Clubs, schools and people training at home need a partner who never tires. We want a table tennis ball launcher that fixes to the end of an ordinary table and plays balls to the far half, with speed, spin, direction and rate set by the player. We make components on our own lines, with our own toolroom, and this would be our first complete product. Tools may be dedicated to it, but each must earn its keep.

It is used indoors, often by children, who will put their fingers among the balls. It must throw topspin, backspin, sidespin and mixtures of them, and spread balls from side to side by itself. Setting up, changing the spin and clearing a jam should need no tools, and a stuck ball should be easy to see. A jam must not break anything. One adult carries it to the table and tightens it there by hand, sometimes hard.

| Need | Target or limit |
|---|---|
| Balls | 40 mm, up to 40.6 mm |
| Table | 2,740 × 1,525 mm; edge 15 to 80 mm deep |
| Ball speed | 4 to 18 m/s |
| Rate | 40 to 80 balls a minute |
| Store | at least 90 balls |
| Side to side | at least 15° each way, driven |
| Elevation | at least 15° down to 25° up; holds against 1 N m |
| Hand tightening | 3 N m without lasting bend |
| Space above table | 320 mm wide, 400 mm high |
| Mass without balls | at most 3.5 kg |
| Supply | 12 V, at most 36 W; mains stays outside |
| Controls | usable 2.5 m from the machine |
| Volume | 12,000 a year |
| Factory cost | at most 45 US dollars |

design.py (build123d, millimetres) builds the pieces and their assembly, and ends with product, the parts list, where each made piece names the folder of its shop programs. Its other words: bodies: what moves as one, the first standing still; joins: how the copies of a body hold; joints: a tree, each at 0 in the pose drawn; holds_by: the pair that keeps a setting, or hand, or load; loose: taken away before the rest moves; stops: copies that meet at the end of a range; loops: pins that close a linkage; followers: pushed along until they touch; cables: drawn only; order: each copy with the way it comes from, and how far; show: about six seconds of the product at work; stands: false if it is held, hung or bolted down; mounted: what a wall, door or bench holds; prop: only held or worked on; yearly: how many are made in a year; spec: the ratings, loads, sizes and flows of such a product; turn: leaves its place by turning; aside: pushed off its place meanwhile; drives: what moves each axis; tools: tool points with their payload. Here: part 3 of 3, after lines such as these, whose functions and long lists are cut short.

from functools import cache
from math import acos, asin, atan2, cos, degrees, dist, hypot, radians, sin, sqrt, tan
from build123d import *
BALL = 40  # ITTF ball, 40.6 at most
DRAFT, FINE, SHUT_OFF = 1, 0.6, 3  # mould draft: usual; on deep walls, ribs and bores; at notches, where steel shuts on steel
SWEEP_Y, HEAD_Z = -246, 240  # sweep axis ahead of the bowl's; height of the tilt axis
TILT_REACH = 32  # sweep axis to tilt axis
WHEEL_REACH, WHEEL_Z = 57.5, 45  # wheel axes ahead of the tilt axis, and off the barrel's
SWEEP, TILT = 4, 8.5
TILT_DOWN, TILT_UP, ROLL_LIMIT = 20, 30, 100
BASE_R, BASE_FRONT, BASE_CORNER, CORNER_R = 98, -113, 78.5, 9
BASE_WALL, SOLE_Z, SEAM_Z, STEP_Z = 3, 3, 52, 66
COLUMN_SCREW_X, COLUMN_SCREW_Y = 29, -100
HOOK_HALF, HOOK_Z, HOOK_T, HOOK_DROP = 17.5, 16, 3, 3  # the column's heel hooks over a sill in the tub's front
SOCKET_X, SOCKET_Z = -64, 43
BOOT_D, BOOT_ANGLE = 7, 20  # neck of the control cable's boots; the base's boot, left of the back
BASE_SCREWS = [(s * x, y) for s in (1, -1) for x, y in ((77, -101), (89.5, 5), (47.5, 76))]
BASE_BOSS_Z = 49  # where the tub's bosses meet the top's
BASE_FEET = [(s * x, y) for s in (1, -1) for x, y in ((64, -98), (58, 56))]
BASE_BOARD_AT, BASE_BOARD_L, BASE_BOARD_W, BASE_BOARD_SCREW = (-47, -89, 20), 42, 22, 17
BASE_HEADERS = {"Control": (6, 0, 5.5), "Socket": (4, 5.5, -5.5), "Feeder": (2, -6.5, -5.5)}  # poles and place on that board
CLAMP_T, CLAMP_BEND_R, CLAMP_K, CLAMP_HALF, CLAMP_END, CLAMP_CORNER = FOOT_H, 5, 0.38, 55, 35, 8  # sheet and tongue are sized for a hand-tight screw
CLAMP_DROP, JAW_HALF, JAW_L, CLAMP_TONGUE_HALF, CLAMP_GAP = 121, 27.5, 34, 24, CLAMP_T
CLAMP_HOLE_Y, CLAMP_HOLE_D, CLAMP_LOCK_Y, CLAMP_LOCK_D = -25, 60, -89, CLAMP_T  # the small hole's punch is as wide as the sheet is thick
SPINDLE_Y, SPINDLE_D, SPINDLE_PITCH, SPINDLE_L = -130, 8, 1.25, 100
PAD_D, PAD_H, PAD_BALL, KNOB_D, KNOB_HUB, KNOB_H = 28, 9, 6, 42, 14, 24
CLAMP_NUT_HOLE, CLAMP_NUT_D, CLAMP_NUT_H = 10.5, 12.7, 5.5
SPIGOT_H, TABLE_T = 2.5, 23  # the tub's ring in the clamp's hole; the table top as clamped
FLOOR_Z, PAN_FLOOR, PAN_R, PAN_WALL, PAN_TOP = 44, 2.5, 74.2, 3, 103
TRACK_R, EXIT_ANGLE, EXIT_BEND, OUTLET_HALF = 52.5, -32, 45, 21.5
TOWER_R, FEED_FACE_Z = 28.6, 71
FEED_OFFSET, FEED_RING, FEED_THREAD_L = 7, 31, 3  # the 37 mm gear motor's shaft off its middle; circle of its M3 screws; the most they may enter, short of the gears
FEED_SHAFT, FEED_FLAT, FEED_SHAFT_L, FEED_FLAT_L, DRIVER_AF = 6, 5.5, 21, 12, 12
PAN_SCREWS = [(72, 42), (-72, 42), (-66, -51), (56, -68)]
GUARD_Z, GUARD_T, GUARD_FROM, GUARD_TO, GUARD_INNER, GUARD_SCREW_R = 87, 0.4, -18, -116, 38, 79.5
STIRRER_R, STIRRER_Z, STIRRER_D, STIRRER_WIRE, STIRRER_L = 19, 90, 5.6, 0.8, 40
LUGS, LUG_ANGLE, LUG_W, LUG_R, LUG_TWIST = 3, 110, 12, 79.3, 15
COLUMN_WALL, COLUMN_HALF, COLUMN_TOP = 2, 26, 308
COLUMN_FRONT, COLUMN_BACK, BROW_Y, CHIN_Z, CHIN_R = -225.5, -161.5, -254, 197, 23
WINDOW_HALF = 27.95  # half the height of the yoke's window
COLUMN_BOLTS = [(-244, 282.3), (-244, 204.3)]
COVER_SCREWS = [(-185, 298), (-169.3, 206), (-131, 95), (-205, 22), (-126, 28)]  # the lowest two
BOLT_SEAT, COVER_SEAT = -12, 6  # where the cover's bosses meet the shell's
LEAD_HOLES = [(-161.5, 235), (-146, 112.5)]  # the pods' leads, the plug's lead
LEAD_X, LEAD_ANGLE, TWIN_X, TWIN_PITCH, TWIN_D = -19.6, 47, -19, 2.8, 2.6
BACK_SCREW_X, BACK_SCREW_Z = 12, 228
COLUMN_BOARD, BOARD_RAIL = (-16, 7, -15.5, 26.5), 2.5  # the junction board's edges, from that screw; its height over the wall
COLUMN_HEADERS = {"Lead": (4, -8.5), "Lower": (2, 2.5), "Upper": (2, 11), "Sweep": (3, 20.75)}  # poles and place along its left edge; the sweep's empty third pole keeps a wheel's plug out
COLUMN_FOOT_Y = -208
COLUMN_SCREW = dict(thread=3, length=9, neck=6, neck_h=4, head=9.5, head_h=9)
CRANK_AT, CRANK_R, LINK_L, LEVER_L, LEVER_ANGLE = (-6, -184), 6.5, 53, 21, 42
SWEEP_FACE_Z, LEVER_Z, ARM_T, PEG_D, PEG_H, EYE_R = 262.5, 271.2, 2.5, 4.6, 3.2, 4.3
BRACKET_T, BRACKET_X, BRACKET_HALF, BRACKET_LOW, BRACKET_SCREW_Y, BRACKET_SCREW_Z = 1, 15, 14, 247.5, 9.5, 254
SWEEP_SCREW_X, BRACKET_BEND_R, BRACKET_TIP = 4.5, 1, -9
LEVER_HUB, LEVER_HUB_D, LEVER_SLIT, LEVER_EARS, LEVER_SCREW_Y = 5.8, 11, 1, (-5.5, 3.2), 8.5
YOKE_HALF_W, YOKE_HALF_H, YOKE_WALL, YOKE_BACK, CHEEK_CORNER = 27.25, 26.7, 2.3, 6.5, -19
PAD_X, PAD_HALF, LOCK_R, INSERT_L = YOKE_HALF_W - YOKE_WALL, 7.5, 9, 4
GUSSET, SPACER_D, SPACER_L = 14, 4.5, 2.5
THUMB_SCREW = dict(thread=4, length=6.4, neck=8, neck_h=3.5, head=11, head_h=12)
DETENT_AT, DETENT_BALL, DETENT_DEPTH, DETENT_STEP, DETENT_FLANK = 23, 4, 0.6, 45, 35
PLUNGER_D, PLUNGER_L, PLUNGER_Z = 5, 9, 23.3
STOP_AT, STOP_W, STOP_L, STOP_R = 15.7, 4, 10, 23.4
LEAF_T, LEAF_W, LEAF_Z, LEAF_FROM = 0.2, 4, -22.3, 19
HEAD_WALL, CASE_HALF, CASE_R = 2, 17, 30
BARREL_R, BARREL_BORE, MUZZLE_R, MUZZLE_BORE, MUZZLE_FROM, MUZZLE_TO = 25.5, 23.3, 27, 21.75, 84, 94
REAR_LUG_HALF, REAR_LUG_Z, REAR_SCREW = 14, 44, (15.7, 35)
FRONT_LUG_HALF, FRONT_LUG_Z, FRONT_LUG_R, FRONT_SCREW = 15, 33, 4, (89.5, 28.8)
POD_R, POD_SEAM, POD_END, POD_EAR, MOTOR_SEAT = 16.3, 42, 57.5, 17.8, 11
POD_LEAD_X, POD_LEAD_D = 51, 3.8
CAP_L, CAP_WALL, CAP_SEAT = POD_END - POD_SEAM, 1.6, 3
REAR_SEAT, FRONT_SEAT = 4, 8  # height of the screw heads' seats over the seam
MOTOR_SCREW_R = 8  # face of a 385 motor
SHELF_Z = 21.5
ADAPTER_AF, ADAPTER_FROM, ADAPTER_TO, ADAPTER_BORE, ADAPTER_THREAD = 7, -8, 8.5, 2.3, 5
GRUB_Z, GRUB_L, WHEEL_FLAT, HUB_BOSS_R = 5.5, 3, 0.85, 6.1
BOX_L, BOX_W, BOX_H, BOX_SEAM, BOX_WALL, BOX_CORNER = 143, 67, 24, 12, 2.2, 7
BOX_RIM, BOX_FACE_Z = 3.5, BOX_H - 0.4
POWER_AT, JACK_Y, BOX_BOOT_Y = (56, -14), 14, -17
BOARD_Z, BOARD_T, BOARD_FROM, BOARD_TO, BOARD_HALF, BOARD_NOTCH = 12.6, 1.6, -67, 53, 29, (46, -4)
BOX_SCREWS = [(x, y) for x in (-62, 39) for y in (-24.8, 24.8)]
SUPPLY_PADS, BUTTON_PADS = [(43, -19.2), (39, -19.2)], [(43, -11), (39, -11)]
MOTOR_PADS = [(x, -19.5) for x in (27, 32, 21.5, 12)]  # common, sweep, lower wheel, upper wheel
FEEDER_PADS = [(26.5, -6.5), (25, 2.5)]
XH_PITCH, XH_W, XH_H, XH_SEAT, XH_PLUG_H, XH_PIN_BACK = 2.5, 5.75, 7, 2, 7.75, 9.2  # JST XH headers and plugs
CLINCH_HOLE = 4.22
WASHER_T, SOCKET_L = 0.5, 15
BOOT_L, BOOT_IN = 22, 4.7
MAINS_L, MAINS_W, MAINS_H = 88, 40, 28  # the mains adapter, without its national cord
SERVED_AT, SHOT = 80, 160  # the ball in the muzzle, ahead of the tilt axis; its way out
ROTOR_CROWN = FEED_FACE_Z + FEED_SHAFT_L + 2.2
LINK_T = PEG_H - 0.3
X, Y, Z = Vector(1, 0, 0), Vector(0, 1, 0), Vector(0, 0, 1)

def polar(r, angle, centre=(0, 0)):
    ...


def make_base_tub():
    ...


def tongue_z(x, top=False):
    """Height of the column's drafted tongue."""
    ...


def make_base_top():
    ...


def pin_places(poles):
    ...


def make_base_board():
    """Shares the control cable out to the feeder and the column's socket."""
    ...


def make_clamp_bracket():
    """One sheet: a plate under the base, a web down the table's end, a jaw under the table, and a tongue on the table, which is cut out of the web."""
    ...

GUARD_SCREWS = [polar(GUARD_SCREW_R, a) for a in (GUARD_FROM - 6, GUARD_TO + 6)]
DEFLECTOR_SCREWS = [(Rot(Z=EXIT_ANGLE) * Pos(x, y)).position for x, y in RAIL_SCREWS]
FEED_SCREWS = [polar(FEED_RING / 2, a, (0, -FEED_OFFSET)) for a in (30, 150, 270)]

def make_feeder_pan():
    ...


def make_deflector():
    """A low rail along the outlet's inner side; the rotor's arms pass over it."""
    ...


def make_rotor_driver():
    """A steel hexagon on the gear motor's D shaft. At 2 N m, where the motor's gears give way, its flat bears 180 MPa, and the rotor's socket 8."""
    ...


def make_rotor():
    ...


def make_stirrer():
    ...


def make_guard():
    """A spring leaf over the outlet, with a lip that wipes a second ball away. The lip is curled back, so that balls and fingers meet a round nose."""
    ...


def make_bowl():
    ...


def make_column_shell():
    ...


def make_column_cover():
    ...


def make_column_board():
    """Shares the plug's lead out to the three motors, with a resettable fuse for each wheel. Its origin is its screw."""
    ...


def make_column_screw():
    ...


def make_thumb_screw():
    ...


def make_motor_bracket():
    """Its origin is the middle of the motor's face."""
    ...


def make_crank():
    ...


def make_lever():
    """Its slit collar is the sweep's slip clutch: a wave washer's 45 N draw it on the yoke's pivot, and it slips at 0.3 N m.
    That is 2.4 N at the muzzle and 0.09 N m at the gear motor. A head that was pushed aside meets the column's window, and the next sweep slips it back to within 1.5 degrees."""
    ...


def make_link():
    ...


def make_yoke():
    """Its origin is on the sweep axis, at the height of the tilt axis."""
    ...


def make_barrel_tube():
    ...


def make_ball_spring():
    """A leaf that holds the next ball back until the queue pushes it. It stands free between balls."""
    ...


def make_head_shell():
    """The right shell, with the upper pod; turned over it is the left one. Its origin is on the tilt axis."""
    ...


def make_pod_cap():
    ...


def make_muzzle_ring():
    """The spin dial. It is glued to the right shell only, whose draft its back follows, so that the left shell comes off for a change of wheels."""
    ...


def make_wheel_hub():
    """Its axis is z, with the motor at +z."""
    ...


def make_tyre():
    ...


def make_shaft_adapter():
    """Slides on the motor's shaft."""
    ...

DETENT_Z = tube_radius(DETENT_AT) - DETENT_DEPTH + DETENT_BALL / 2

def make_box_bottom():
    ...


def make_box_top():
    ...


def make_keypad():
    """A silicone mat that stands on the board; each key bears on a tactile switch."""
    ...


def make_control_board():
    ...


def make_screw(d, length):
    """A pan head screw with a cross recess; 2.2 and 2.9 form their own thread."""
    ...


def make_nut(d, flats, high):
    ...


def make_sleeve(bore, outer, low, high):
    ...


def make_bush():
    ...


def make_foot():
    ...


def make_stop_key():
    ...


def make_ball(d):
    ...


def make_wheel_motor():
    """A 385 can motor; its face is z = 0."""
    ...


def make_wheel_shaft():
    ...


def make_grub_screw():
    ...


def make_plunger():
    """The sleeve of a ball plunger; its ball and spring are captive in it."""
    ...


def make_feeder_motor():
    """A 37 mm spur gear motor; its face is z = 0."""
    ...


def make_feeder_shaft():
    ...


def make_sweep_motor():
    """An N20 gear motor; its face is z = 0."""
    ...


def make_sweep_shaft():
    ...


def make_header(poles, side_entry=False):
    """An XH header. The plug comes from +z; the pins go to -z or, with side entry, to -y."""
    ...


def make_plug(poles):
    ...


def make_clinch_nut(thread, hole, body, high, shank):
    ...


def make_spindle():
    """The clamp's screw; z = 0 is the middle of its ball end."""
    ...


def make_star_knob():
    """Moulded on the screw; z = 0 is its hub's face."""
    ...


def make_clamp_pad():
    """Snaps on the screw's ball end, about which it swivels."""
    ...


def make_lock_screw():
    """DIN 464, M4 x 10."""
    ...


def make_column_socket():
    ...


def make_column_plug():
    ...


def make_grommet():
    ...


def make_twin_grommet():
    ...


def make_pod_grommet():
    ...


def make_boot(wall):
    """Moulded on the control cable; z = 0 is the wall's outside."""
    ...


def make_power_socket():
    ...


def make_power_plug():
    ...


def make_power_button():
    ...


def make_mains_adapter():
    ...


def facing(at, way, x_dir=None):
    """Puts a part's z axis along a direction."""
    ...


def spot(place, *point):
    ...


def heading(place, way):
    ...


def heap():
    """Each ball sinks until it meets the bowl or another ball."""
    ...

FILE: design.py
def corner_angle(a, b, opposite):
    return degrees(acos((a * a + b * b - opposite * opposite) / (2 * a * b)))


SPAN = dist(CRANK_AT, (0, SWEEP_Y))
SPAN_ANGLE = degrees(atan2(CRANK_AT[1] - SWEEP_Y, CRANK_AT[0]))
SWEEP_RANGE = [SPAN_ANGLE - corner_angle(SPAN, LEVER_L, LINK_L + s * CRANK_R) - LEVER_ANGLE - SWEEP for s in (1, -1)]
LEVER_PIN = polar(LEVER_L, LEVER_ANGLE + SWEEP, (0, SWEEP_Y))
CRANK_ANGLE = degrees(atan2(LEVER_PIN[1] - CRANK_AT[1], LEVER_PIN[0] - CRANK_AT[0])) + corner_angle(CRANK_R, dist(LEVER_PIN, CRANK_AT), LINK_L)
CRANK_PIN = polar(CRANK_R, CRANK_ANGLE, CRANK_AT)
LINK_Z, PEG_TOP = LEVER_Z + ARM_T, LEVER_Z + ARM_T + PEG_H

PAD_Z = 3 - PAD_H - TABLE_T  # the ball end of the clamp's screw
CLAMP = Pos(Z=KNOB_H + SPINDLE_L - PAD_Z)  # the table's top; the clamp's knob is the lowest point
TABLE = CLAMP * Pos(Z=CLAMP_T - SOLE_Z)  # the robot's zero, with its sole on the clamp's plate
YOKE = TABLE * Pos(0, SWEEP_Y, HEAD_Z) * Rot(Z=SWEEP)
HEAD = YOKE * Pos(Y=-TILT_REACH) * Rot(X=-TILT)
SIDES = [HEAD, HEAD * Rot(Y=180)]  # the right shell with the upper wheel, the left with the lower
WHEELS = [side * facing((0, -WHEEL_REACH, WHEEL_Z), X, Y) for side in SIDES]
MOTORS = [side * facing((MOTOR_SEAT, -WHEEL_REACH, WHEEL_Z), -X, Y) for side in SIDES]
BRACKET = TABLE * Pos(*CRANK_AT, SWEEP_FACE_Z)
LEVER = TABLE * Pos(0, SWEEP_Y, LEVER_Z) * Rot(Z=LEVER_ANGLE + SWEEP)
LEVER_SCREW = LEVER * facing((LEVER_EARS[1], LEVER_SCREW_Y, LEVER_HUB / 2), X)
SPINDLE = CLAMP * Pos(0, SPINDLE_Y, PAD_Z)
SPINDLE_RANGE = [(CLAMP_T - CLAMP_DROP + z - PAD_Z) * 360 / SPINDLE_PITCH for z in (CLAMP_T + CLAMP_NUT_H + 3, SPINDLE_L)]
BASE_BOARD = TABLE * Pos(BASE_BOARD_AT)
REAR_WALL = TABLE * Pos(Y=COLUMN_BACK) * Rot(Z=-FINE)  # the column's drafted back
JUNCTION = REAR_WALL * facing((BACK_SCREW_X, -COLUMN_WALL - BOARD_RAIL, BACK_SCREW_Z), -Y, X)
HEADERS = {**{name: (poles, BASE_BOARD * Pos(x, y, BOARD_T)) for name, (poles, x, y) in BASE_HEADERS.items()},
           **{name: (poles, JUNCTION * facing((COLUMN_BOARD[0] + XH_H, y, BOARD_T + XH_W / 2), -X, -Y)) for name, (poles, y) in COLUMN_HEADERS.items()}}
GROMMET = TABLE * facing((LEAD_X, *LEAD_HOLES[1]), (0, *polar(1, LEAD_ANGLE)), X)
TWIN_GROMMET = REAR_WALL * facing((TWIN_X, 0, LEAD_HOLES[0][1]), Y, Z)
SOCKET = TABLE * facing((SOCKET_X, BASE_FRONT + 0.4, SOCKET_Z), -Y, X)
BOX = Pos(-95, -20, 0) * Rot(Z=90)
BOX_JACK, BOX_BOOT = (BOX * facing((BOX_L / 2, y, BOX_SEAM), X, Y) for y in (JACK_Y, BOX_BOOT_Y))
MAINS = BOX * Pos(-25, 68, 0)
BASE_BOOT = TABLE * Rot(Z=BOOT_ANGLE) * facing((0, BASE_R, SEAM_Z), Y, X)
HEAP = heap()
SERVED = HEAD * Pos(0, -SERVED_AT, BALL / 2 - SHELF_Z)

if __name__ == "__main__":
    screw_29x95, screw_29x13, screw_22x65, screw_22x95, screw_22x16 = (make_screw(*size) for size in ((2.9, 9.5), (2.9, 13), (2.2, 6.5), (2.2, 9.5), (2.2, 16)))
    screw_m16, screw_m25, screw_m3x5, screw_m3x6, screw_m3x8 = (make_screw(*size) for size in ((1.6, 2.5), (2.5, 5), (3, 5), (3, 6), (3, 8)))
    lock_m3, spacer, pod_grommet = make_sleeve(3.2, 7, 0, WASHER_T), make_sleeve(3.2, SPACER_D, 0, SPACER_L), make_pod_grommet()
    nut_m3, washer, bush, foot = make_nut(3, 5.5, 2.4), make_sleeve(2.7, 6, 0, WASHER_T), make_bush(), make_foot()
    nose_insert, pivot_insert = make_sleeve(3, 4, -6, 0), make_sleeve(3, 4, -INSERT_L, 0)
    stirrer, column_screw, head_shell, pod_cap = make_stirrer(), make_column_screw(), make_head_shell(), make_pod_cap()
    wheel_motor, wheel_shaft, shaft_adapter, wheel_hub, tyre = make_wheel_motor(), make_wheel_shaft(), make_shaft_adapter(), make_wheel_hub(), make_tyre()
    ball, grub_screw, plug_2, plug_4, side_header = make_ball(BALL), make_grub_screw(), make_plug(2), make_plug(4), make_header(2, True)
    assembly = Compound(children=[
        TABLE * make_base_tub(),  # Base tub-1
        TABLE * make_base_top(),  # Base top-1
        *[TABLE * facing((x, y, BASE_BOSS_Z - 2.5), -Z) * screw_29x13 for x, y in BASE_SCREWS],  # Base screw
        *[TABLE * Pos(x, y, SOLE_Z) * foot for x, y in BASE_FEET],  # Foot
        *[TABLE * Pos(x, COLUMN_SCREW_Y, tongue_z(x) - 0.1) * nose_insert for x in (COLUMN_SCREW_X, -COLUMN_SCREW_X)],  # Nose insert
        SOCKET * make_column_socket(),  # Column socket-1
        SOCKET * Pos(Z=-BASE_WALL - 2.35) * make_nut(10, 13, 2.5),  # Column socket nut-1
        SOCKET * make_column_plug(),  # Column plug-1
        BASE_BOOT * make_boot(BASE_WALL),  # Base boot-1
        BASE_BOARD * make_base_board(),  # Base board-1
        *[BASE_BOARD * Pos(s * BASE_BOARD_SCREW, 0, BOARD_T) * screw_22x65 for s in (1, -1)],  # Board screw
        HEADERS["Control"][1] * make_header(6),  # Control header-1
        HEADERS["Socket"][1] * make_header(4),  # Socket header-1
        HEADERS["Feeder"][1] * make_header(2),  # Feeder header-1
        HEADERS["Control"][1] * make_plug(6),  # Control plug-1
        *[HEADERS[name][1] * plug_4 for name in ("Socket", "Lead")],  # Lead plug
        *[HEADERS[name][1] * plug_2 for name in ("Feeder", "Lower", "Upper")],  # Motor plug
        HEADERS["Sweep"][1] * make_plug(3),  # Sweep plug-1
        TABLE * facing((0, CLAMP_LOCK_Y, SOLE_Z), -Z) * make_sleeve(4, 5, -6, 0),  # Clamp insert-1
        CLAMP * make_clamp_bracket(),  # Clamp bracket-1
        CLAMP * Pos(0, SPINDLE_Y, 2 * CLAMP_T - CLAMP_DROP) * make_clinch_nut(SPINDLE_D, CLAMP_NUT_HOLE + 0.1, CLAMP_NUT_D, CLAMP_NUT_H, 2.2),  # Clamp nut-1
        SPINDLE * make_spindle(),  # Clamp screw-1
        SPINDLE * Pos(Z=-SPINDLE_L) * make_star_knob(),  # Clamp knob-1
        SPINDLE * make_clamp_pad(),  # Clamp pad-1
        CLAMP * facing((0, CLAMP_LOCK_Y, 0), -Z) * make_lock_screw(),  # Base lock screw-1
        TABLE * make_feeder_pan(),  # Feeder pan-1
        *[TABLE * Pos(x, y, FLOOR_Z) * screw_29x95 for x, y in PAN_SCREWS],  # Pan screw
        TABLE * Pos(Z=FEED_FACE_Z) * make_feeder_motor(),  # Feeder motor-1
        TABLE * Pos(Z=FEED_FACE_Z) * make_feeder_shaft(),  # Feeder shaft-1
        *[TABLE * Pos(x, y, FEED_FACE_Z + 2) * lock_m3 for x, y in FEED_SCREWS],  # Feeder motor washer
        *[TABLE * Pos(x, y, FEED_FACE_Z + 2 + WASHER_T) * screw_m3x5 for x, y in FEED_SCREWS],  # Feeder motor screw
        TABLE * Pos(Z=FLOOR_Z) * Rot(Z=EXIT_ANGLE) * make_deflector(),  # Deflector-1
        *[TABLE * facing((at.X, at.Y, FLOOR_Z - PAN_FLOOR), -Z) * screw_29x95 for at in DEFLECTOR_SCREWS],  # Deflector screw
        TABLE * Pos(Z=FEED_FACE_Z + FEED_SHAFT_L - FEED_FLAT_L) * make_rotor_driver(),  # Rotor driver-1
        TABLE * make_rotor(),  # Rotor-1
        TABLE * Pos(Z=ROTOR_CROWN) * lock_m3,  # Rotor washer-1
        TABLE * Pos(Z=ROTOR_CROWN + WASHER_T) * screw_m3x8,  # Rotor screw-1

        *[TABLE * Pos(x, 0, STIRRER_Z) * stirrer for x in (STIRRER_R, -STIRRER_R)],  # Stirrer
        TABLE * Pos(Z=GUARD_Z) * Rot(Z=GUARD_FROM) * make_guard(),  # Outlet guard-1
        *[TABLE * Pos(x, y, GUARD_Z + GUARD_T) * screw_29x95 for x, y in GUARD_SCREWS],  # Guard screw
        TABLE * Rot(Z=LUG_ANGLE - 90) * make_bowl(),  # Bowl-1
        TABLE * make_column_shell(),  # Column shell-1
        TABLE * make_column_cover(),  # Column cover-1
        *[TABLE * facing((COVER_SEAT - 2.5, y, z), -X) * screw_29x13 for y, z in COVER_SCREWS],  # Cover screw
        *[TABLE * facing((BOLT_SEAT + 2.5, y, z), X) * screw_m3x8 for y, z in COLUMN_BOLTS],  # Column bolt
        *[TABLE * facing((BOLT_SEAT - 2.5, y, z), -X, Z) * nut_m3 for y, z in COLUMN_BOLTS],  # Column nut
        TABLE * Pos(0, COLUMN_FOOT_Y, SOLE_Z + 0.02) * foot,  # Column foot-1
        *[TABLE * Pos(x, COLUMN_SCREW_Y, tongue_z(x, True)) * column_screw for x in (COLUMN_SCREW_X, -COLUMN_SCREW_X)],  # Column screw
        GROMMET * make_grommet(),  # Grommet-1
        TWIN_GROMMET * make_twin_grommet(),  # Twin grommet-1
        JUNCTION * make_column_board(),  # Column board-1
        HEADERS["Lead"][1] * make_header(4, True),  # Lead header-1
        *[HEADERS[name][1] * side_header for name in ("Lower", "Upper")],  # Motor header
        HEADERS["Sweep"][1] * make_header(3, True),  # Sweep header-1
        REAR_WALL * facing((BACK_SCREW_X, 0, BACK_SCREW_Z), Y) * make_screw(2.5, 8),  # Back screw-1
        JUNCTION * Pos(Z=BOARD_T) * make_clinch_nut(2.5, CLINCH_HOLE, 6.35, 1.5, 0.9),  # Back nut-1
        BRACKET * make_motor_bracket(),  # Motor bracket-1
        *[TABLE * facing((BRACKET_X - BRACKET_T, CRANK_AT[1] + s * BRACKET_SCREW_Y, BRACKET_SCREW_Z), -X) * screw_29x95 for s in (1, -1)],  # Bracket screw
        BRACKET * Rot(Z=90) * make_sweep_motor(),  # Sweep motor-1
        BRACKET * Rot(Z=CRANK_ANGLE) * make_sweep_shaft(),  # Sweep shaft-1
        *[BRACKET * Pos(0, s * SWEEP_SCREW_X, BRACKET_T) * screw_m16 for s in (1, -1)],  # Sweep motor screw
        TABLE * Pos(*CRANK_AT, LEVER_Z) * Rot(Z=CRANK_ANGLE) * make_crank(),  # Crank-1
        TABLE * facing((*CRANK_PIN, LINK_Z), Z, Vector(LEVER_PIN) - Vector(CRANK_PIN)) * make_link(),  # Link-1
        LEVER * make_lever(),  # Lever-1
        LEVER_SCREW * washer,  # Lever washer-1
        LEVER_SCREW * Pos(Z=WASHER_T) * screw_22x95,  # Lever screw-1
        *[TABLE * Pos(*at, PEG_TOP) * washer for at in (CRANK_PIN, LEVER_PIN)],  # Link washer
        *[TABLE * Pos(*at, PEG_TOP + WASHER_T) * screw_22x65 for at in (CRANK_PIN, LEVER_PIN)],  # Link screw
        *[TABLE * facing((0, SWEEP_Y, HEAD_Z - s * WINDOW_HALF), Z * s) * Pos(Z=0.04) * bush for s in (1, -1)],  # Pivot bush
        YOKE * make_yoke(),  # Yoke-1
        HEAD * make_barrel_tube(),  # Barrel tube-1
        *[HEAD * facing((s * PAD_X, 0, 0), X * s) * pivot_insert for s in (1, -1)],  # Pivot insert
        HEAD * facing((PAD_X - 0.05, LOCK_R, 0), X) * make_sleeve(4, 5, -INSERT_L, 0),  # Lock insert-1
        *[HEAD * facing((s * PAD_X, 0, 0), X * s) * spacer for s in (1, -1)],  # Pivot spacer
        *[HEAD * facing((s * (PAD_X + SPACER_L), 0, 0), X * s) * screw_m3x6 for s in (1, -1)],  # Pivot screw
        HEAD * facing((YOKE_HALF_W, LOCK_R, 0), X) * make_thumb_screw(),  # Thumb screw-1
        HEAD * facing((0, -LEAF_FROM, LEAF_Z - LEAF_T), Z, -Y) * make_ball_spring(),  # Ball spring-1
        *[side * head_shell for side in SIDES],  # Head shell
        *[side * facing((REAR_SEAT, -REAR_SCREW[0], -REAR_SCREW[1]), X) * screw_29x13 for side in SIDES],  # Collar screw
        *[side * facing((FRONT_SEAT, -FRONT_SCREW[0], -FRONT_SCREW[1]), X) * screw_22x16 for side in SIDES],  # Muzzle screw
        HEAD * facing((0, -MUZZLE_TO, 0), -Y, X) * make_muzzle_ring(),  # Muzzle ring-1
        HEAD * Pos(0, -DETENT_AT, DETENT_Z) * make_ball(DETENT_BALL),  # Detent ball-1
        HEAD * Pos(0, -DETENT_AT, PLUNGER_Z) * make_plunger(),  # Detent plunger-1
        HEAD * facing((0, -STOP_AT, -STOP_R), -Z, X) * make_stop_key(),  # Stop key-1
        *[place * wheel_motor for place in MOTORS],  # Wheel motor
        *[place * wheel_shaft for place in MOTORS],  # Wheel shaft
        *[place * Pos(x, 0, HEAD_WALL) * washer for place in MOTORS for x in (MOTOR_SCREW_R, -MOTOR_SCREW_R)],  # Wheel motor washer
        *[place * Pos(x, 0, HEAD_WALL + WASHER_T) * screw_m25 for place in MOTORS for x in (MOTOR_SCREW_R, -MOTOR_SCREW_R)],  # Wheel motor screw
        *[place * shaft_adapter for place in WHEELS],  # Shaft adapter
        *[place * facing((0, WHEEL_FLAT + GRUB_L, GRUB_Z), Y) * grub_screw for place in WHEELS],  # Adapter screw
        *[place * wheel_hub for place in WHEELS],  # Wheel hub
        *[place * tyre for place in WHEELS],  # Tyre
        *[place * facing((0, 0, ADAPTER_FROM - 2), -Z) * lock_m3 for place in WHEELS],  # Wheel washer
        *[place * facing((0, 0, ADAPTER_FROM - 2 - WASHER_T), -Z) * screw_m3x6 for place in WHEELS],  # Wheel screw
        *[side * Pos(POD_LEAD_X, -WHEEL_REACH, WHEEL_Z + POD_R - 0.3) * pod_grommet for side in SIDES],  # Pod grommet
        *[place * Pos(Z=POD_SEAM) * pod_cap for place in WHEELS],  # Pod cap
        *[place * Pos(x, 0, POD_SEAM + CAP_SEAT) * screw_22x95 for place in WHEELS for x in (POD_EAR, -POD_EAR)],  # Cap screw
        BOX * make_box_bottom(),  # Box bottom-1
        BOX * make_box_top(),  # Box top-1
        BOX * Pos(Z=BOARD_Z) * make_control_board(),  # Control board-1
        BOX * make_keypad(),  # Keypad-1
        *[BOX * facing((x, y, BOARD_Z - 2.5), -Z) * screw_22x95 for x, y in BOX_SCREWS],  # Box screw
        BOX * Pos(*POWER_AT, BOX_FACE_Z) * make_power_button(),  # Power button-1
        BOX * Pos(*POWER_AT, BOX_H - BOX_WALL - 2) * make_nut(12, 14, 2),  # Power button nut-1
        BOX_BOOT * make_boot(BOX_WALL),  # Box boot-1
        BOX_JACK * make_power_socket(),  # Power socket-1
        BOX_JACK * Pos(Z=-BOX_WALL - 4.1) * make_nut(8, 13, 4),  # Power socket nut-1
        BOX_JACK * make_power_plug(),  # Power plug-1
        MAINS * make_mains_adapter(),  # Mains adapter-1
        *[TABLE * Pos(at) * ball for at in HEAP],  # Ball
        SERVED * ball,  # Served ball-1
    ])


def made(folder, material, finish, **more):
    return {"folder": folder, "material": material, "finish": finish, **more}


def bought(name, material, finish, grams, *threads):
    return {"bought": name, "material": material, "finish": finish, "grams": grams, **({"threads": list(threads)} if threads else {})}


def thread(male, d, pitch, start, end, at=(0, 0)):
    return {"male": male, "d": d, "pitch": pitch, "from": [*at, start], "to": [*at, end]}


def copies(name, count):
    return [f"{name}-{k + 1}" for k in range(count)]


def put(names, way=None, travel=30, place=TABLE):
    return {"put": names if isinstance(names, list) else [names], **({"from": heading(place, way), "travel": travel} if way else {})}


def half_head(k):
    side, n = SIDES[k], k + 1
    pair = lambda name: [f"{name}-{2 * k + 1}", f"{name}-{2 * k + 2}"]
    return [{"group": f"wheel {n}", "steps": [put(f"Wheel hub-{n}"), {"put": [f"Tyre-{n}"], "in_place": "poured"}]},  # moulded on in a press
            {"group": f"motor {n}", "steps": [put([f"Wheel motor-{n}", f"Wheel shaft-{n}"]), put(f"Shaft adapter-{n}", -X, 20, side), put(f"Adapter screw-{n}", Y, 8, WHEELS[k])]},  # with thread lock
            {"group": f"half head {n}", "steps": [
                put(f"Head shell-{n}"), put(f"@motor {n}", X, 60, side), put(pair("Wheel motor washer"), -X, 20, side), put(pair("Wheel motor screw"), -X, 20, side),
                put(f"@wheel {n}", -X, 25, side), put(f"Wheel washer-{n}", -X, 12, side), put(f"Wheel screw-{n}", -X, 12, side),
                put(f"Pod grommet-{n}", X, 15, side), put(f"Pod cap-{n}", X, 25, side), put(pair("Cap screw"), X, 25, side)]}]


def run(place, *points, body="base"):
    """Points of a cable: x, y, z and, where it is held, its direction."""
    return [[body, spot(place, *p[:3]), *(heading(place, way) for way in p[3:])] for p in points]


def cable(d, colour, *runs):
    return {"d": d, "finish": f"{colour} rubber", "through": [point for points in runs for point in points]}


def pole(name, k):
    """The last straight of a wire into pole k of a plug."""
    poles, place = HEADERS[name]
    return run(place, *((pin_places(poles)[k], 0, XH_SEAT + XH_PLUG_H + z, -Z) for z in (1, -2)))


def cables():
    core, thin, cores = 1.4, 1.1, ("red", "green", "blue", "white", "yellow", "brown")  # common, sweep, lower wheel, upper wheel, the feeder's two
    pod_y, pod_z = LEAD_HOLES[0]
    sheath_end = Vector(BASE_BOARD_AT) + (0, 36, 16)
    found = [
        cable(3.5, "black", run(MAINS, (MAINS_L / 2, 0, MAINS_H / 2, X), (100, 0, 2), (150, -8, 2), (172, -34, 4)), run(BOX_JACK, (0, 0, 44, -Z), (0, 0, 32, -Z))),
        # the control cable is 3 m long and the adapter's lead 1.5 m; both are drawn short
        cable(5, "black", run(BOX_BOOT, (0, 0, -BOOT_IN, Z), (0, 0, BOOT_L, Z)), run(BOX, (130, -19, 18), (162, -24, 58)), run(TABLE, (-64, 158, -30), (-57, 154, 20), (-50, 138, 46)),
              run(BASE_BOOT, (0, 0, BOOT_L, -Z), (0, 0, -BOOT_IN, -Z))),
        cable(4.5, "black", run(SOCKET, (0, 0, 35, Z)), run(TABLE, (-64, -167, 64), (-57, -148, 106), (-42, -129, 133), (-24, -134, 127)), run(GROMMET, (0, 0, 1.4, -Z), (0, 0, -3.6, -Z)),
              run(TABLE, (-19, -163, 111), (-18, -172, 150), (-18, -178, 192), (-18, -178.5, 206, Z))),
    ]
    for k, (colour, (x, y)) in enumerate(zip(cores, MOTOR_PADS + FEEDER_PADS)):  # the control cable's cores, at both ends
        a, b = polar(1.5, 60 * k)
        found.append(cable(core, colour, run(BOX_BOOT, (a, b, -BOOT_IN, -Z)), run(BOX, (62 + a, -23 + a, 7 + b), (48, -20 + a, 4.5 + b), (38, -15 + a, 4.5 + b), (x + 1, y + 2, 7.5), (x, y, BOARD_Z, Z))))
        found.append(cable(core, colour, run(BASE_BOOT, (a, b, -BOOT_IN, -Z)), run(TABLE, (-29 + a, 80 + b, 43), (-33 + a, 62, 30 + b), (-42 + 1.2 * (k - 2.5), -20, 28), (sheath_end.X + pin_places(6)[k], *tuple(sheath_end)[1:]),
                                                                                   (sheath_end.X + pin_places(6)[k], -79, 38.5)), pole("Control", k)))
    for k in range(4):  # to the column: the socket's wires, and the cores of the plug's lead
        a, b = polar(1.3, 90 * k)
        found.append(cable(core, cores[k], run(SOCKET, (a, b, -SOCKET_L, -Z)), run(TABLE, (-60 + a, -91 + a, SOCKET_Z + 1 + b), (-48 + 2 * k, -93, 42 + k)), pole("Socket", k)))
        found.append(cable(thin, cores[k], run(TABLE, (-18 + a, -178.5 + b, 206, Z), (-15.5 - k, -174, 221.5 - 2.3 * k)), pole("Lead", k)))
    for k, x in enumerate((-11, 11)):  # feeder motor
        found.append(cable(core, cores[4 + k], run(TABLE, (x, -1.5 - FEED_OFFSET, 10, -Y), (x - 6, -32, 12), (-58 + 2 * k, -62, 26 + 2 * k), (-60 + 2 * k, -84, 36 + 1.5 * k), (-56 + 2.5 * k, -92, 37)), pole("Feeder", k)))
    for k, y in enumerate((-4, 4)):  # sweep motor
        found.append(cable(thin, cores[k], run(BRACKET, (-0.9, y, -25.6, -X), (-8, y / 2 + 3, -22 - k), (-10.5 + 1.5 * k, 10, -12.5 - 2 * k)), pole("Sweep", k)))
    loops = ([(-46, -148, pod_z + 1), (-92, -178, 236), (-103, -232, 250), (-66, -280, 288)], [(-34, -148, pod_z - 8), (-60, -146, 186), (-68, -168, 168), (-64, -205, 198), (-60, -256, 214)])
    for n, (side, loop, s, name) in enumerate(zip(SIDES, loops, (1, -1), ("Upper", "Lower"))):  # the pods' twin leads
        end, top = Vector(TWIN_X, pod_y - 5, pod_z + s * TWIN_PITCH / 2), WHEEL_Z + POD_R
        last = [(45, -49, top + 6), (20, -24, top), (-14, -15, top - 4)] if s > 0 else [(POD_LEAD_X, -48, top + 5), (52, -33, WHEEL_Z + 6)]
        found.append(cable(TWIN_D, "black", run(side, (POD_LEAD_X, -WHEEL_REACH, top - 5, Z), (POD_LEAD_X, -WHEEL_REACH, top + 0.5, Z), *last, body="head"),
                           run(TABLE, *loop[::-1], (end.X, pod_y + 1.5, end.Z, -Y), (*end, -Y))))
        for k, (colour, y) in enumerate(((cores[0], -9), (cores[3 - n], 9))):
            found.append(cable(thin, colour, run(side, (POD_LEAD_X, -WHEEL_REACH, top - 5, -Z), (52, y - WHEEL_REACH, WHEEL_Z + 1.4, -Z), body="head")))
            found.append(cable(thin, colour, run(TABLE, (*end, -Y)), pole(name, k)))
    for (x, y), colour, s in zip(SUPPLY_PADS, ("red", "black"), (1, -1)):
        found.append(cable(core, colour, run(BOX_JACK, (2 * s, 0, -13, -Z)), run(BOX, (51, JACK_Y - 4 + 2 * s, 7), (x + 2, -6, 5), (x, y + 3, 7), (x, y, BOARD_Z, Z))))
    for (x, y), s in zip(BUTTON_PADS, (1, -1)):
        found.append(cable(core, "red", run(BOX, (POWER_AT[0] - 1.4, POWER_AT[1] + 2.5 * s, 6.5, -X), (x + 5, y + s - 1.5, 7), (x, y, BOARD_Z, Z))))
    return found


BLACK, SEE_THROUGH, WHITE = "#17171a plastic", "clear", "#ecebe4 plastic"
WHEEL_MOTOR = "brushed DC motor 385, 12 V, 9500 rpm, flatted shaft, with 100 nF suppressor"
FEEDER_MOTOR = "spur gear motor 37 mm, 12 V, 20 rpm, 0.9 N m, shaft tapped M3, with 100 nF suppressor"
SWEEP_MOTOR = "micro metal gear motor N20, 12 V, 30 rpm, with 100 nF suppressor"
PLUNGER = "smooth ball plunger 5 x 9, ball 4, stroke 1, 5 to 10 N"
CLAMP_SCREW = "star knob 42 with ball-ended stud M8 x 100"
BASE_PLUGS = [("Control plug-1", "Control header-1"), ("Lead plug-1", "Socket header-1"), ("Motor plug-1", "Feeder header-1")]
COLUMN_PLUGS = [("Lead plug-2", "Lead header-1"), ("Sweep plug-1", "Sweep header-1"), *zip(copies("Motor plug", 3)[1:], copies("Motor header", 2))]
WHEEL_PARTS = "Wheel shaft", "Shaft adapter", "Adapter screw", "Wheel hub", "Tyre", "Wheel washer", "Wheel screw"

product = {
    "name": "Table tennis robot",
    "yearly": 12000,
    "pieces": {
        "Base tub": made("base_tub", "ABS", BLACK),
        "Base top": made("base_top", "ABS", BLACK),
        "Base board": made("base_board", "FR4", "green"),
        "Clamp bracket": made("clamp_bracket", "structural steel S355", "black paint"),  # the cold-forming grade S355MC
        "Feeder pan": made("feeder_pan", "ABS", BLACK),
        "Deflector": made("deflector", "acetal (POM)", WHITE),
        "Rotor": made("rotor", "acetal (POM)", WHITE),
        "Rotor driver": made("rotor_driver", "sintered steel", "blackened steel"),
        "Stirrer": made("stirrer", "stainless steel 304", "stainless steel", flexible=True),
        "Outlet guard": made("outlet_guard", "stainless spring steel 301", "stainless steel", flexible=True),
        "Bowl": made("bowl", "PP", "#3f332e smoked translucent plastic"),
        "Column shell": made("column_shell", "ABS", BLACK),
        "Column cover": made("column_cover", "ABS", SEE_THROUGH),  # a clear grade, like the head shells'
        "Column board": made("column_board", "FR4", "green"),
        "Column screw": made("column_screw", "brass C360", "nickel", threads=[thread(True, 3, 0.5, -COLUMN_SCREW["length"], -1.5)]),
        "Motor bracket": made("motor_bracket", "galvanised steel DX51D", "zinc steel"),
        "Crank": made("crank", "acetal (POM)", WHITE),
        "Link": made("link", "PA6", WHITE),
        "Lever": made("lever", "acetal (POM)", WHITE),
        "Yoke": made("yoke", "PC", SEE_THROUGH),
        "Barrel tube": made("barrel_tube", "PC", SEE_THROUGH, set=True),
        "Thumb screw": made("thumb_screw", "brass C360", "brass", threads=[thread(True, 4, 0.7, -THUMB_SCREW["length"], -1.5)]),
        "Ball spring": made("ball_spring", "stainless spring steel 301", "stainless steel", flexible=True),
        "Head shell": made("head_shell", "ABS", SEE_THROUGH),
        "Pod cap": made("pod_cap", "ABS", BLACK),
        "Muzzle ring": made("muzzle_ring", "ABS", "#3a3a44 plastic"),
        "Shaft adapter": made("shaft_adapter", "brass C360", "brass", threads=[
            thread(False, 3, 0.5, ADAPTER_FROM, ADAPTER_FROM + ADAPTER_THREAD), {"male": False, "d": 3, "pitch": 0.5, "from": [0, ADAPTER_AF / 2, GRUB_Z], "to": [0, -ADAPTER_AF / 2, GRUB_Z]}]),
        "Wheel hub": made("wheel_hub", "PA6-GF30", "#e8641e plastic"),
        "Tyre": made("tyre", "silicone", "#f0701e rubber"),  # a self-bonding grade, 50 Shore A
        "Box bottom": made("box_bottom", "ABS", BLACK),
        "Box top": made("box_top", "ABS", BLACK),
        "Keypad": made("keypad", "silicone", "#c4c8ce rubber"),
        "Control board": made("control_board", "FR4", "green"),
        **{name: {"bought": size} for size, names in {
            "TAPPING 2.9x13": ("Base screw", "Cover screw", "Collar screw"), "TAPPING 2.9x9.5": ("Pan screw", "Deflector screw", "Guard screw", "Bracket screw"),
            "TAPPING 2.2x9.5": ("Cap screw", "Box screw", "Lever screw"), "TAPPING 2.2x6.5": ("Board screw", "Link screw"), "TAPPING 2.2x16": ("Muzzle screw",),
            "ISO7045 M3x5": ("Feeder motor screw",), "ISO7045 M3x6": ("Pivot screw", "Wheel screw"), "ISO7045 M3x8": ("Rotor screw", "Column bolt"), "ISO7045 M2.5x8": ("Back screw",), "CLINCH M2.5": ("Back nut",),
            "DIN137 M3": ("Feeder motor washer", "Rotor washer", "Wheel washer"), "DIN137 M2.5": ("Wheel motor washer", "Lever washer"), "ISO4026 M3x3": ("Adapter screw",),
            "ISO7045 M2.5x5": ("Wheel motor screw",), "ISO7045 M1.6x2.5": ("Sweep motor screw",), "ISO4032 M3": ("Column nut",), "ISO4035 M8x1": ("Power socket nut",),
            "ISO7089 M2.5": ("Link washer",), "INSERT M3x6": ("Nose insert",), "INSERT M3x4": ("Pivot insert",), "INSERT M4x4": ("Lock insert",), "INSERT M4x6": ("Clamp insert",),
            "FOOT 10x6": ("Foot", "Column foot")}.items() for name in names},
        "Clamp nut": bought("self-clinching nut M8, knurled shank, for a 10.5 hole", "steel", "zinc steel", 4, thread(False, SPINDLE_D, SPINDLE_PITCH, -2.2, CLAMP_NUT_H)),
        "Clamp screw": bought(CLAMP_SCREW, "steel", "zinc steel", 42, thread(True, SPINDLE_D, SPINDLE_PITCH, -4.5, -SPINDLE_L)),
        "Clamp knob": bought(CLAMP_SCREW, "PA6-GF30", "black plastic", 15),
        "Clamp pad": bought("snap-on thrust pad 28 for a 6 mm ball end", "PA6", "black plastic", 3),
        "Base lock screw": bought("knurled thumb screw M4 x 10, with collar, head 16 x 9.5", "stainless steel 303", "stainless steel", 8, thread(True, 4, 0.7, 0, -10)),
        "Detent plunger": bought(PLUNGER, "stainless steel 303", "stainless steel", 0.6),
        "Detent ball": bought(PLUNGER, "steel", "chrome", 0.26),
        "Stop key": bought("square-ended parallel key DIN6885 B 4 x 4 x 10, steel C45", "steel", "steel", 1.2),
        "Pivot spacer": bought("round spacer 3.2 x 4.5 x 2.5, plain", "brass", "nickel", 0.2),
        "Pivot bush": bought("flanged plain bush 8 x 10 x 4, flange 15, plastic", "PA6", "dark grey plastic", 0.3),
        "Wheel motor": bought(WHEEL_MOTOR, "steel", "zinc steel", 75, *(thread(False, 2.5, 0.45, 0, -3, (x, 0)) for x in (MOTOR_SCREW_R, -MOTOR_SCREW_R))),
        "Wheel shaft": bought(WHEEL_MOTOR, "steel", "steel", 0.5),
        "Feeder motor": bought(FEEDER_MOTOR, "steel", "zinc steel", 163, *(thread(False, 3, 0.5, 0, -FEED_THREAD_L, at) for at in FEED_SCREWS)),
        "Feeder shaft": bought(FEEDER_MOTOR, "steel", "steel", 7, thread(False, 3, 0.5, FEED_SHAFT_L, FEED_SHAFT_L - 8)),
        "Sweep motor": bought(SWEEP_MOTOR, "steel", "zinc steel", 8.5, *(thread(False, 1.6, 0.35, 0, -1.5, (x, 0)) for x in (SWEEP_SCREW_X, -SWEEP_SCREW_X))),
        "Sweep shaft": bought(SWEEP_MOTOR, "steel", "steel", 1.5),
        **{f"{name} header": bought(f"board header JST {kind}{poles}B-XH-A, keyed, 3 A", "PA6", WHITE, 0.2 * poles)
           for name, kind, poles in (("Control", "B", 6), ("Socket", "B", 4), ("Feeder", "B", 2), ("Lead", "S", 4), ("Sweep", "S", 3), ("Motor", "S", 2))},
        **{f"{name} plug": bought(f"plug JST XHP-{poles}, keyed, 3 A, crimped on its lead", "PA6", WHITE, 0.15 * poles) for name, poles in (("Control", 6), ("Lead", 4), ("Sweep", 3), ("Motor", 2))},
        "Column socket": bought("circular panel socket M8, keyed, 4 poles, 30 V, 3 A", "brass", "black plastic", 7, thread(True, 10, 0.75, 0, -12), thread(False, 8, 1, 3, -4)),
        "Column socket nut": bought("panel nut M10 x 0.75", "brass", "nickel", 1.4, thread(False, 10, 0.75, 0, 2.5)),
        "Column plug": bought("circular cable plug M8, keyed, 4 poles, 30 V, 3 A, moulded on its lead", "PVC", "black plastic", 8, thread(True, 8, 1, 3, -2.5)),
        **{name: bought(f"ribbed strain relief for a {wall} mm wall, moulded on 6 x 0.34 mm2 cable", "PVC", "black rubber", 2) for name, wall in (("Base boot", BASE_WALL), ("Box boot", BOX_WALL))},
        "Grommet": bought("cord grip grommet for a 2 mm wall, moulded on the plug's 4.5 mm lead", "PVC", "black rubber", 0.2),
        "Twin grommet": bought("slit cord grip grommet for a 2 mm wall and two 2.6 mm leads", "PVC", "black rubber", 0.2),
        "Pod grommet": bought("cord grip grommet for a 1.6 mm wall, moulded on a 2.6 mm lead", "PVC", "black rubber", 0.05),
        "Power button": bought("panel push switch 12 mm, latching, 3 A", "PA6", "#e0402e plastic", 5, thread(True, 12, 0.75, 0, -8)),
        "Power button nut": bought("panel nut M12 x 0.75", "brass", "nickel", 1, thread(False, 12, 0.75, 0, 2)),
        "Power socket": bought("DC barrel socket, panel 5.5 x 2.1, M8, 12 V 3 A", "brass", "black plastic", 3, thread(True, 8, 1, 0, -8)),
        "Power plug": bought("DC barrel plug 5.5 x 2.1, 3 A, moulded on the adapter's lead", "PVC", "black plastic", 5),

        **{name: {**bought("table tennis ball 40 mm", "ABS", "#f4f1e8 plastic", 2.7), "prop": True} for name in ("Ball", "Served ball")},
        "Mains adapter": bought("desktop power supply 100-240 V to 12 V, 3 A, 36 W, class II", "PC", "black plastic", 150),
    },
    "bodies": {
        "base": ["Base tub-1"],
        "spindle": ["Clamp screw-1", "Clamp knob-1", "Clamp pad-1"],
        "rotor": ["Feeder shaft-1", "Rotor driver-1", "Rotor-1", "Rotor washer-1", "Rotor screw-1", *copies("Stirrer", 2)],
        "crank": ["Sweep shaft-1", "Crank-1", "Link washer-1", "Link screw-1"],
        "link": ["Link-1"],
        "yoke": ["Yoke-1", "Lever-1", "Lever washer-1", "Lever screw-1", "Link washer-2", "Link screw-2"],
        "barrel": ["Barrel tube-1", "Lock insert-1", "Thumb screw-1", "Ball spring-1", *copies("Pivot insert", 2), *copies("Pivot spacer", 2), *copies("Pivot screw", 2)],
        "head": ["Muzzle ring-1", "Stop key-1", "Detent plunger-1", *copies("Wheel motor washer", 4), *copies("Wheel motor screw", 4), *copies("Cap screw", 4),
                 *(c for name in ("Head shell", "Collar screw", "Muzzle screw", "Wheel motor", "Pod grommet", "Pod cap") for c in copies(name, 2))],
        "detent": ["Detent ball-1"],
        "upper wheel": [f"{name}-1" for name in WHEEL_PARTS],
        "lower wheel": [f"{name}-2" for name in WHEEL_PARTS],
        "ball": ["Served ball-1"],
    },
    "joins": [
        *([foot, "Base tub-1", "glue"] for foot in copies("Foot", 4)), ["Column foot-1", "Column shell-1", "glue"],
        # the knurled inserts are melted in, not pressed cold
        *([insert, "Base top-1", "press"] for insert in copies("Nose insert", 2)), ["Clamp insert-1", "Base tub-1", "press"],
        *([insert, "Barrel tube-1", "press"] for insert in ("Lock insert-1", *copies("Pivot insert", 2))),
        *([stirrer, "Rotor-1", "press"] for stirrer in copies("Stirrer", 2)),
        ["Bowl-1", "Base top-1", "snap"], ["Clamp nut-1", "Clamp bracket-1", "press"], ["Clamp pad-1", "Clamp screw-1", "snap"],
        ["Lever-1", "Yoke-1", "clamp"], ["Back nut-1", "Column board-1", "press"],
        *([header, board, "solder"] for board, pairs in (("Base board-1", BASE_PLUGS), ("Column board-1", COLUMN_PLUGS)) for _, header in pairs),
        *([plug, header, "press"] for plug, header in BASE_PLUGS + COLUMN_PLUGS),  # held by their contacts and friction locks
        ["Crank-1", "Sweep shaft-1", "press"], ["Barrel tube-1", "Ball spring-1", "stake"],
        ["Muzzle ring-1", "Head shell-1", "glue"],
        *([f"Tyre-{n}", f"Wheel hub-{n}", "overmould"] for n in (1, 2)),
        ["Power plug-1", "Power socket-1", "press"],  # held by the socket's contact spring
    ],
    "joints": [
        {"name": "clamp", "type": "screw", "on": "base", "moves": "spindle", "at": spot(CLAMP, 0, SPINDLE_Y, 2 * CLAMP_T - CLAMP_DROP), "axis": [0, 0, 1], "pitch": SPINDLE_PITCH,
         "range": SPINDLE_RANGE},  # for table tops of 9 to 94 mm
        {"name": "feeder", "type": "hinge", "on": "base", "moves": "rotor", "at": spot(TABLE, 0, 0, FEED_FACE_Z), "axis": [0, 0, -1]},
        {"name": "sweep crank", "type": "hinge", "on": "base", "moves": "crank", "at": spot(TABLE, *CRANK_AT, SWEEP_FACE_Z), "axis": [0, 0, 1]},
        {"name": "crank pin", "type": "hinge", "on": "crank", "moves": "link", "at": spot(TABLE, *CRANK_PIN, LINK_Z + LINK_T / 2), "axis": [0, 0, 1]},
        {"name": "sweep", "type": "hinge", "on": "base", "moves": "yoke", "at": spot(TABLE, 0, SWEEP_Y, HEAD_Z), "axis": [0, 0, 1], "range": SWEEP_RANGE},
        {"name": "tilt", "type": "hinge", "on": "yoke", "moves": "barrel", "at": spot(HEAD, 0, 0, 0), "axis": heading(HEAD, -X), "range": [-TILT_DOWN - TILT, TILT_UP - TILT], "holds_by": ["Thumb screw-1", "Yoke-1"]},
        {"name": "roll", "type": "hinge", "on": "barrel", "moves": "head", "at": spot(HEAD, 0, -DETENT_AT, 0), "axis": heading(HEAD, Y), "range": [-ROLL_LIMIT, ROLL_LIMIT], "holds_by": ["Detent ball-1", "Barrel tube-1"]},
        {"name": "detent", "type": "slide", "on": "head", "moves": "detent", "at": spot(HEAD, 0, -DETENT_AT, DETENT_Z), "axis": heading(HEAD, Z), "range": [0, DETENT_DEPTH + 0.2]},
        *({"name": name, "type": "hinge", "on": "head", "moves": name, "at": spot(place, 0, 0, MOTOR_SEAT), "axis": heading(place, -Z)} for name, place in zip(("upper wheel", "lower wheel"), WHEELS)),
        {"name": "shot", "type": "slide", "on": "head", "moves": "ball", "at": spot(SERVED, 0, 0, 0), "axis": heading(HEAD, -Y), "range": [0, SHOT], "loose": True},
    ],
    "loops": [{"between": ["link", "yoke"], "at": spot(TABLE, *LEVER_PIN, LINK_Z + LINK_T / 2), "axis": [0, 0, 1]}],
    "followers": [{"joint": "detent", "between": ["Detent ball-1", "Barrel tube-1"], "toward": -1}],
    "stops": [*({"joint": "clamp", "at": at, "between": pair} for at, pair in zip(SPINDLE_RANGE, (["Clamp pad-1", "Clamp nut-1"], ["Clamp knob-1", "Clamp bracket-1"]))),
              *({"joint": "tilt", "at": at - TILT, "between": ["Thumb screw-1", "Yoke-1"]} for at in (-TILT_DOWN, TILT_UP)),
              *({"joint": "roll", "at": at, "between": ["Stop key-1", "Barrel tube-1"]} for at in (-ROLL_LIMIT, ROLL_LIMIT))],
    # Output: 4 pockets at 20 rpm serve 80 balls a minute; the tyres run at 26 m/s and squeeze the ball 2 mm, which throws it at up to 18 m/s.
    "drives": [
        {"joint": "feeder", "by": ["Feeder motor-1", "Feeder shaft-1"], "rated": 0.9, "peak": 1.05, "speed": 120},
        {"joint": "sweep crank", "by": ["Sweep motor-1", "Sweep shaft-1"], "rated": 0.06, "peak": 0.22, "speed": 180},
        *({"joint": name, "by": [f"Wheel motor-{n}", f"Wheel shaft-{n}"], "rated": 0.008, "peak": 0.0116, "speed": 57000} for n, name in ((1, "upper wheel"), (2, "lower wheel"))),
    ],
    "tools": [{"on": "Muzzle ring-1", "at": spot(HEAD, 0, -MUZZLE_TO, 0), "payload_kg": 0.0027}],
    # Rails: the adapter gives 12 V, 3 A, through a 3 A fuse and the red button, which stops all drives; a 78L05 makes 5 V, 40 mA, for the controller and its digits.
    # The control cable has 6 x 0.34 mm2 and plugs into the base's board; four cores go on by the column's plug (3 A) to the column's board. Each motor's lead ends in a keyed plug;
    # the sweep's has three poles and the wheels' two, so that no wheel can be plugged in without its fuse and shunt.
    #   U3, a DRV8870 bridge: feeder motor, 0.3 A, yellow and brown core. It limits the current to 0.53 A at any duty, which spares the gears and a jammed ball.
    #   Q1, low side: sweep motor, 0.1 A (0.2 A stalled), green core.
    #   Q2, Q3, low side: lower and upper wheel motor, 0.8 A each at most in play, blue and white core, and a twin lead to each pod.
    #   Q1 to Q3 share the red +12 V core, which carries 2.4 A at most.
    # The feeder and each wheel have a shunt on an ADC input; its mean over the duty is the motor's current at any speed. The controller holds each wheel to 1.1 A and stops
    # all drives after 1 s over 0.9 A. It holds the feeder to 0.45 A, under the bridge's limit; after 1 s there it backs it off 15 degrees, and stops at the third try.
    # Should a stage fail on, a resettable fuse in each of these three motors' own leads opens: 0.5 A on the base's board, 0.75 A on the column's.
    # There are no brakes, encoders, sensors or fans.
    "cables": cables(),
    "stands": False, "mounted": ["Clamp bracket-1"],
    "order": [
        {"group": "feeder", "steps": [
            put("Feeder pan-1"), put(["Feeder motor-1", "Feeder shaft-1"], -Z, 70), put(copies("Feeder motor washer", 3), Z, 40), put(copies("Feeder motor screw", 3), Z, 40),
            put("Deflector-1", Z, 65), put(copies("Deflector screw", 2), -Z, 15), put("Rotor driver-1", Z, 25), put("Rotor-1", Z, 55), put("Rotor washer-1", Z, 20), put("Rotor screw-1", Z, 20),
            put(copies("Stirrer", 2), Z, 20), put("Outlet guard-1", Z, 50), put(copies("Guard screw", 2), Z, 30)]},
        {"group": "top", "steps": [put("Base top-1"), put(copies("Nose insert", 2), Z, 15)]},
        {"group": "sweep motor", "steps": [put("Motor bracket-1"), put(["Sweep motor-1", "Sweep shaft-1"], -Z, 30), put(copies("Sweep motor screw", 2), Z, 15), put("Crank-1", Z, 15)]},  # screws locked with varnish
        {"group": "sweep", "steps": [
            put("Yoke-1"), put("Pivot bush-1", -Z, 10), put("Pivot bush-2", Z, 12), put("Lever-1", Z, 10), put("Lever washer-1", X, 10, LEVER), put("Lever screw-1", X, 14, LEVER),
            put("Link-1", Z, 10), put("@sweep motor", -Z, 15),
            put(copies("Link washer", 2), Z, 8), put(copies("Link screw", 2), Z, 12)]},
        *half_head(0), *half_head(1),
        {"group": "barrel", "steps": [put("Barrel tube-1"), put(["Pivot insert-1", "Lock insert-1"], X, 10, HEAD), put("Pivot insert-2", -X, 10, HEAD), put("Ball spring-1", -Z, 12, HEAD)]},
        {"group": "head", "steps": [
            put("@half head 1"), put(["Detent plunger-1", "Detent ball-1"], -X, 30, HEAD), put("Stop key-1", -X, 30, HEAD),
            {**put("@barrel", -X, 45, HEAD), "aside": {"Detent ball-1": heading(HEAD, Z * (DETENT_DEPTH + 0.1))}}, put("@half head 2", -X, 50, HEAD),
            put(["Collar screw-1", "Muzzle screw-1"], X, 30, HEAD), put(["Collar screw-2", "Muzzle screw-2"], -X, 30, HEAD), put("Muzzle ring-1", -Y, 10, HEAD)]},
        {"group": "column board", "steps": [put("Column board-1"), put("Back nut-1", Z, 10, JUNCTION), put([header for _, header in COLUMN_PLUGS], Z, 10, JUNCTION)]},
        {"group": "column", "steps": [
            put("Column shell-1"), put("Grommet-1", -X, 20), put("@sweep", -X, 75), put(copies("Bracket screw", 2), -X, 60),
            put("@column board", -X, 55, REAR_WALL), put("Back screw-1", Y, 15, REAR_WALL), put("@head", -Y, 45, YOKE),
            put("Pivot spacer-1", X, 10, HEAD), put("Pivot spacer-2", -X, 10, HEAD), put(["Pivot screw-1", "Thumb screw-1"], X, 15, HEAD), put("Pivot screw-2", -X, 15, HEAD),
            put([plug for plug, _ in COLUMN_PLUGS], -X, 35, REAR_WALL), put("Twin grommet-1", -X, 20, REAR_WALL),
            put("Column cover-1", -X, 50), put(copies("Column nut", 2), -X, 25), put(copies("Column bolt", 2), X, 60), put(copies("Cover screw", len(COVER_SCREWS)), -X, 55), put("Column foot-1", -Z, 10)]},
        {"group": "base board", "steps": [put("Base board-1"), put([header for _, header in BASE_PLUGS], Z, 10)]},
        {"group": "clamp", "steps": [put("Clamp bracket-1"), put("Clamp nut-1", Z, 10), put(["Clamp screw-1", "Clamp knob-1"], -Z, 100), put("Clamp pad-1", Z, 8)]},
        {"group": "box top", "steps": [put("Box top-1"), put("Power button-1", Z, 25), put("Power button nut-1", -Z, 25), put("Keypad-1", -Z, 20), put("Control board-1", -Z, 15)]},
        {"group": "power socket", "steps": [put("Power socket-1"), put("Power socket nut-1", -Z, 15, BOX_JACK)]},
        {"group": "control box", "steps": [
            put("Box bottom-1"), put("@power socket", Z, 20), put("Box boot-1", Z, 20), put("@box top", Z, 30), put(copies("Box screw", 4), -Z, 25), put("Power plug-1", Z, 15, BOX_JACK)]},
        put("Base tub-1"), put(copies("Foot", 4), -Z, 10), put("Clamp insert-1", -Z, 10), put("@base board", Z, 45), put(copies("Board screw", 2), Z, 45),
        put("Column socket-1", -Y, 20), put("Column socket nut-1", Y, 15), put("Base boot-1", Z, 15), put("@feeder", Z, 60), put(copies("Pan screw", 4), Z, 70),
        put([plug for plug, _ in BASE_PLUGS], Z, 35), put("@top", Z, 95), put(copies("Base screw", 6), -Z, 65),
        {"put": ["@column"], "path": [[0, 0, HOOK_DROP + 0.2], [0, -40, 0]]}, put(copies("Column screw", 2), Z, 25), put("Column plug-1", -Y, 15),
        put("@clamp", -Z, 10), put("Base lock screw-1", -Z, 15),
        {"put": ["Bowl-1"], "from": [0, 0, 1], "travel": 45, "turn": {"at": [0, 0, 0], "axis": [0, 0, 1], "angle": LUG_TWIST}},
        put("@control box", Z, 40), put("Mains adapter-1", Z, 40), put("Served ball-1", -Y, 45, HEAD), *(put(ball, Z, 400 - at[2]) for ball, at in zip(copies("Ball", len(HEAP)), HEAP)),
    ],
    "show": [
        {"move": {"tilt": -20, "upper wheel": 720, "lower wheel": 720}, "seconds": 0.9},
        {"move": {"tilt": 5, "roll": 90, "upper wheel": 1800, "lower wheel": 1800}, "seconds": 1.1},
        {"move": {"roll": 0, "upper wheel": 2880, "lower wheel": 2520}, "seconds": 0.8},
        *({"move": {"shot": shot, "feeder": 90 * t, "sweep crank": 135 * t, "upper wheel": 2880 + 1800 * t, "lower wheel": 2520 + 900 * t}, "seconds": seconds, "steady": True}
          for k in range(4) for t, shot, seconds in ((k + 0.25, SHOT, 0.2), (k + 0.3, 0, 0.04), (k + 1, 0, 0.6))),
    ],
    "spec": {"grams": 3000,
             "volts": 12, "watts": 36, "loads": [{"joint": "tilt", "newton_metres": 1}],
             "work": [{"drive": "sweep crank", "by": "motor", "out": "sweep", "travel": 36, "newtons": 80, "rated": 60}]},
}
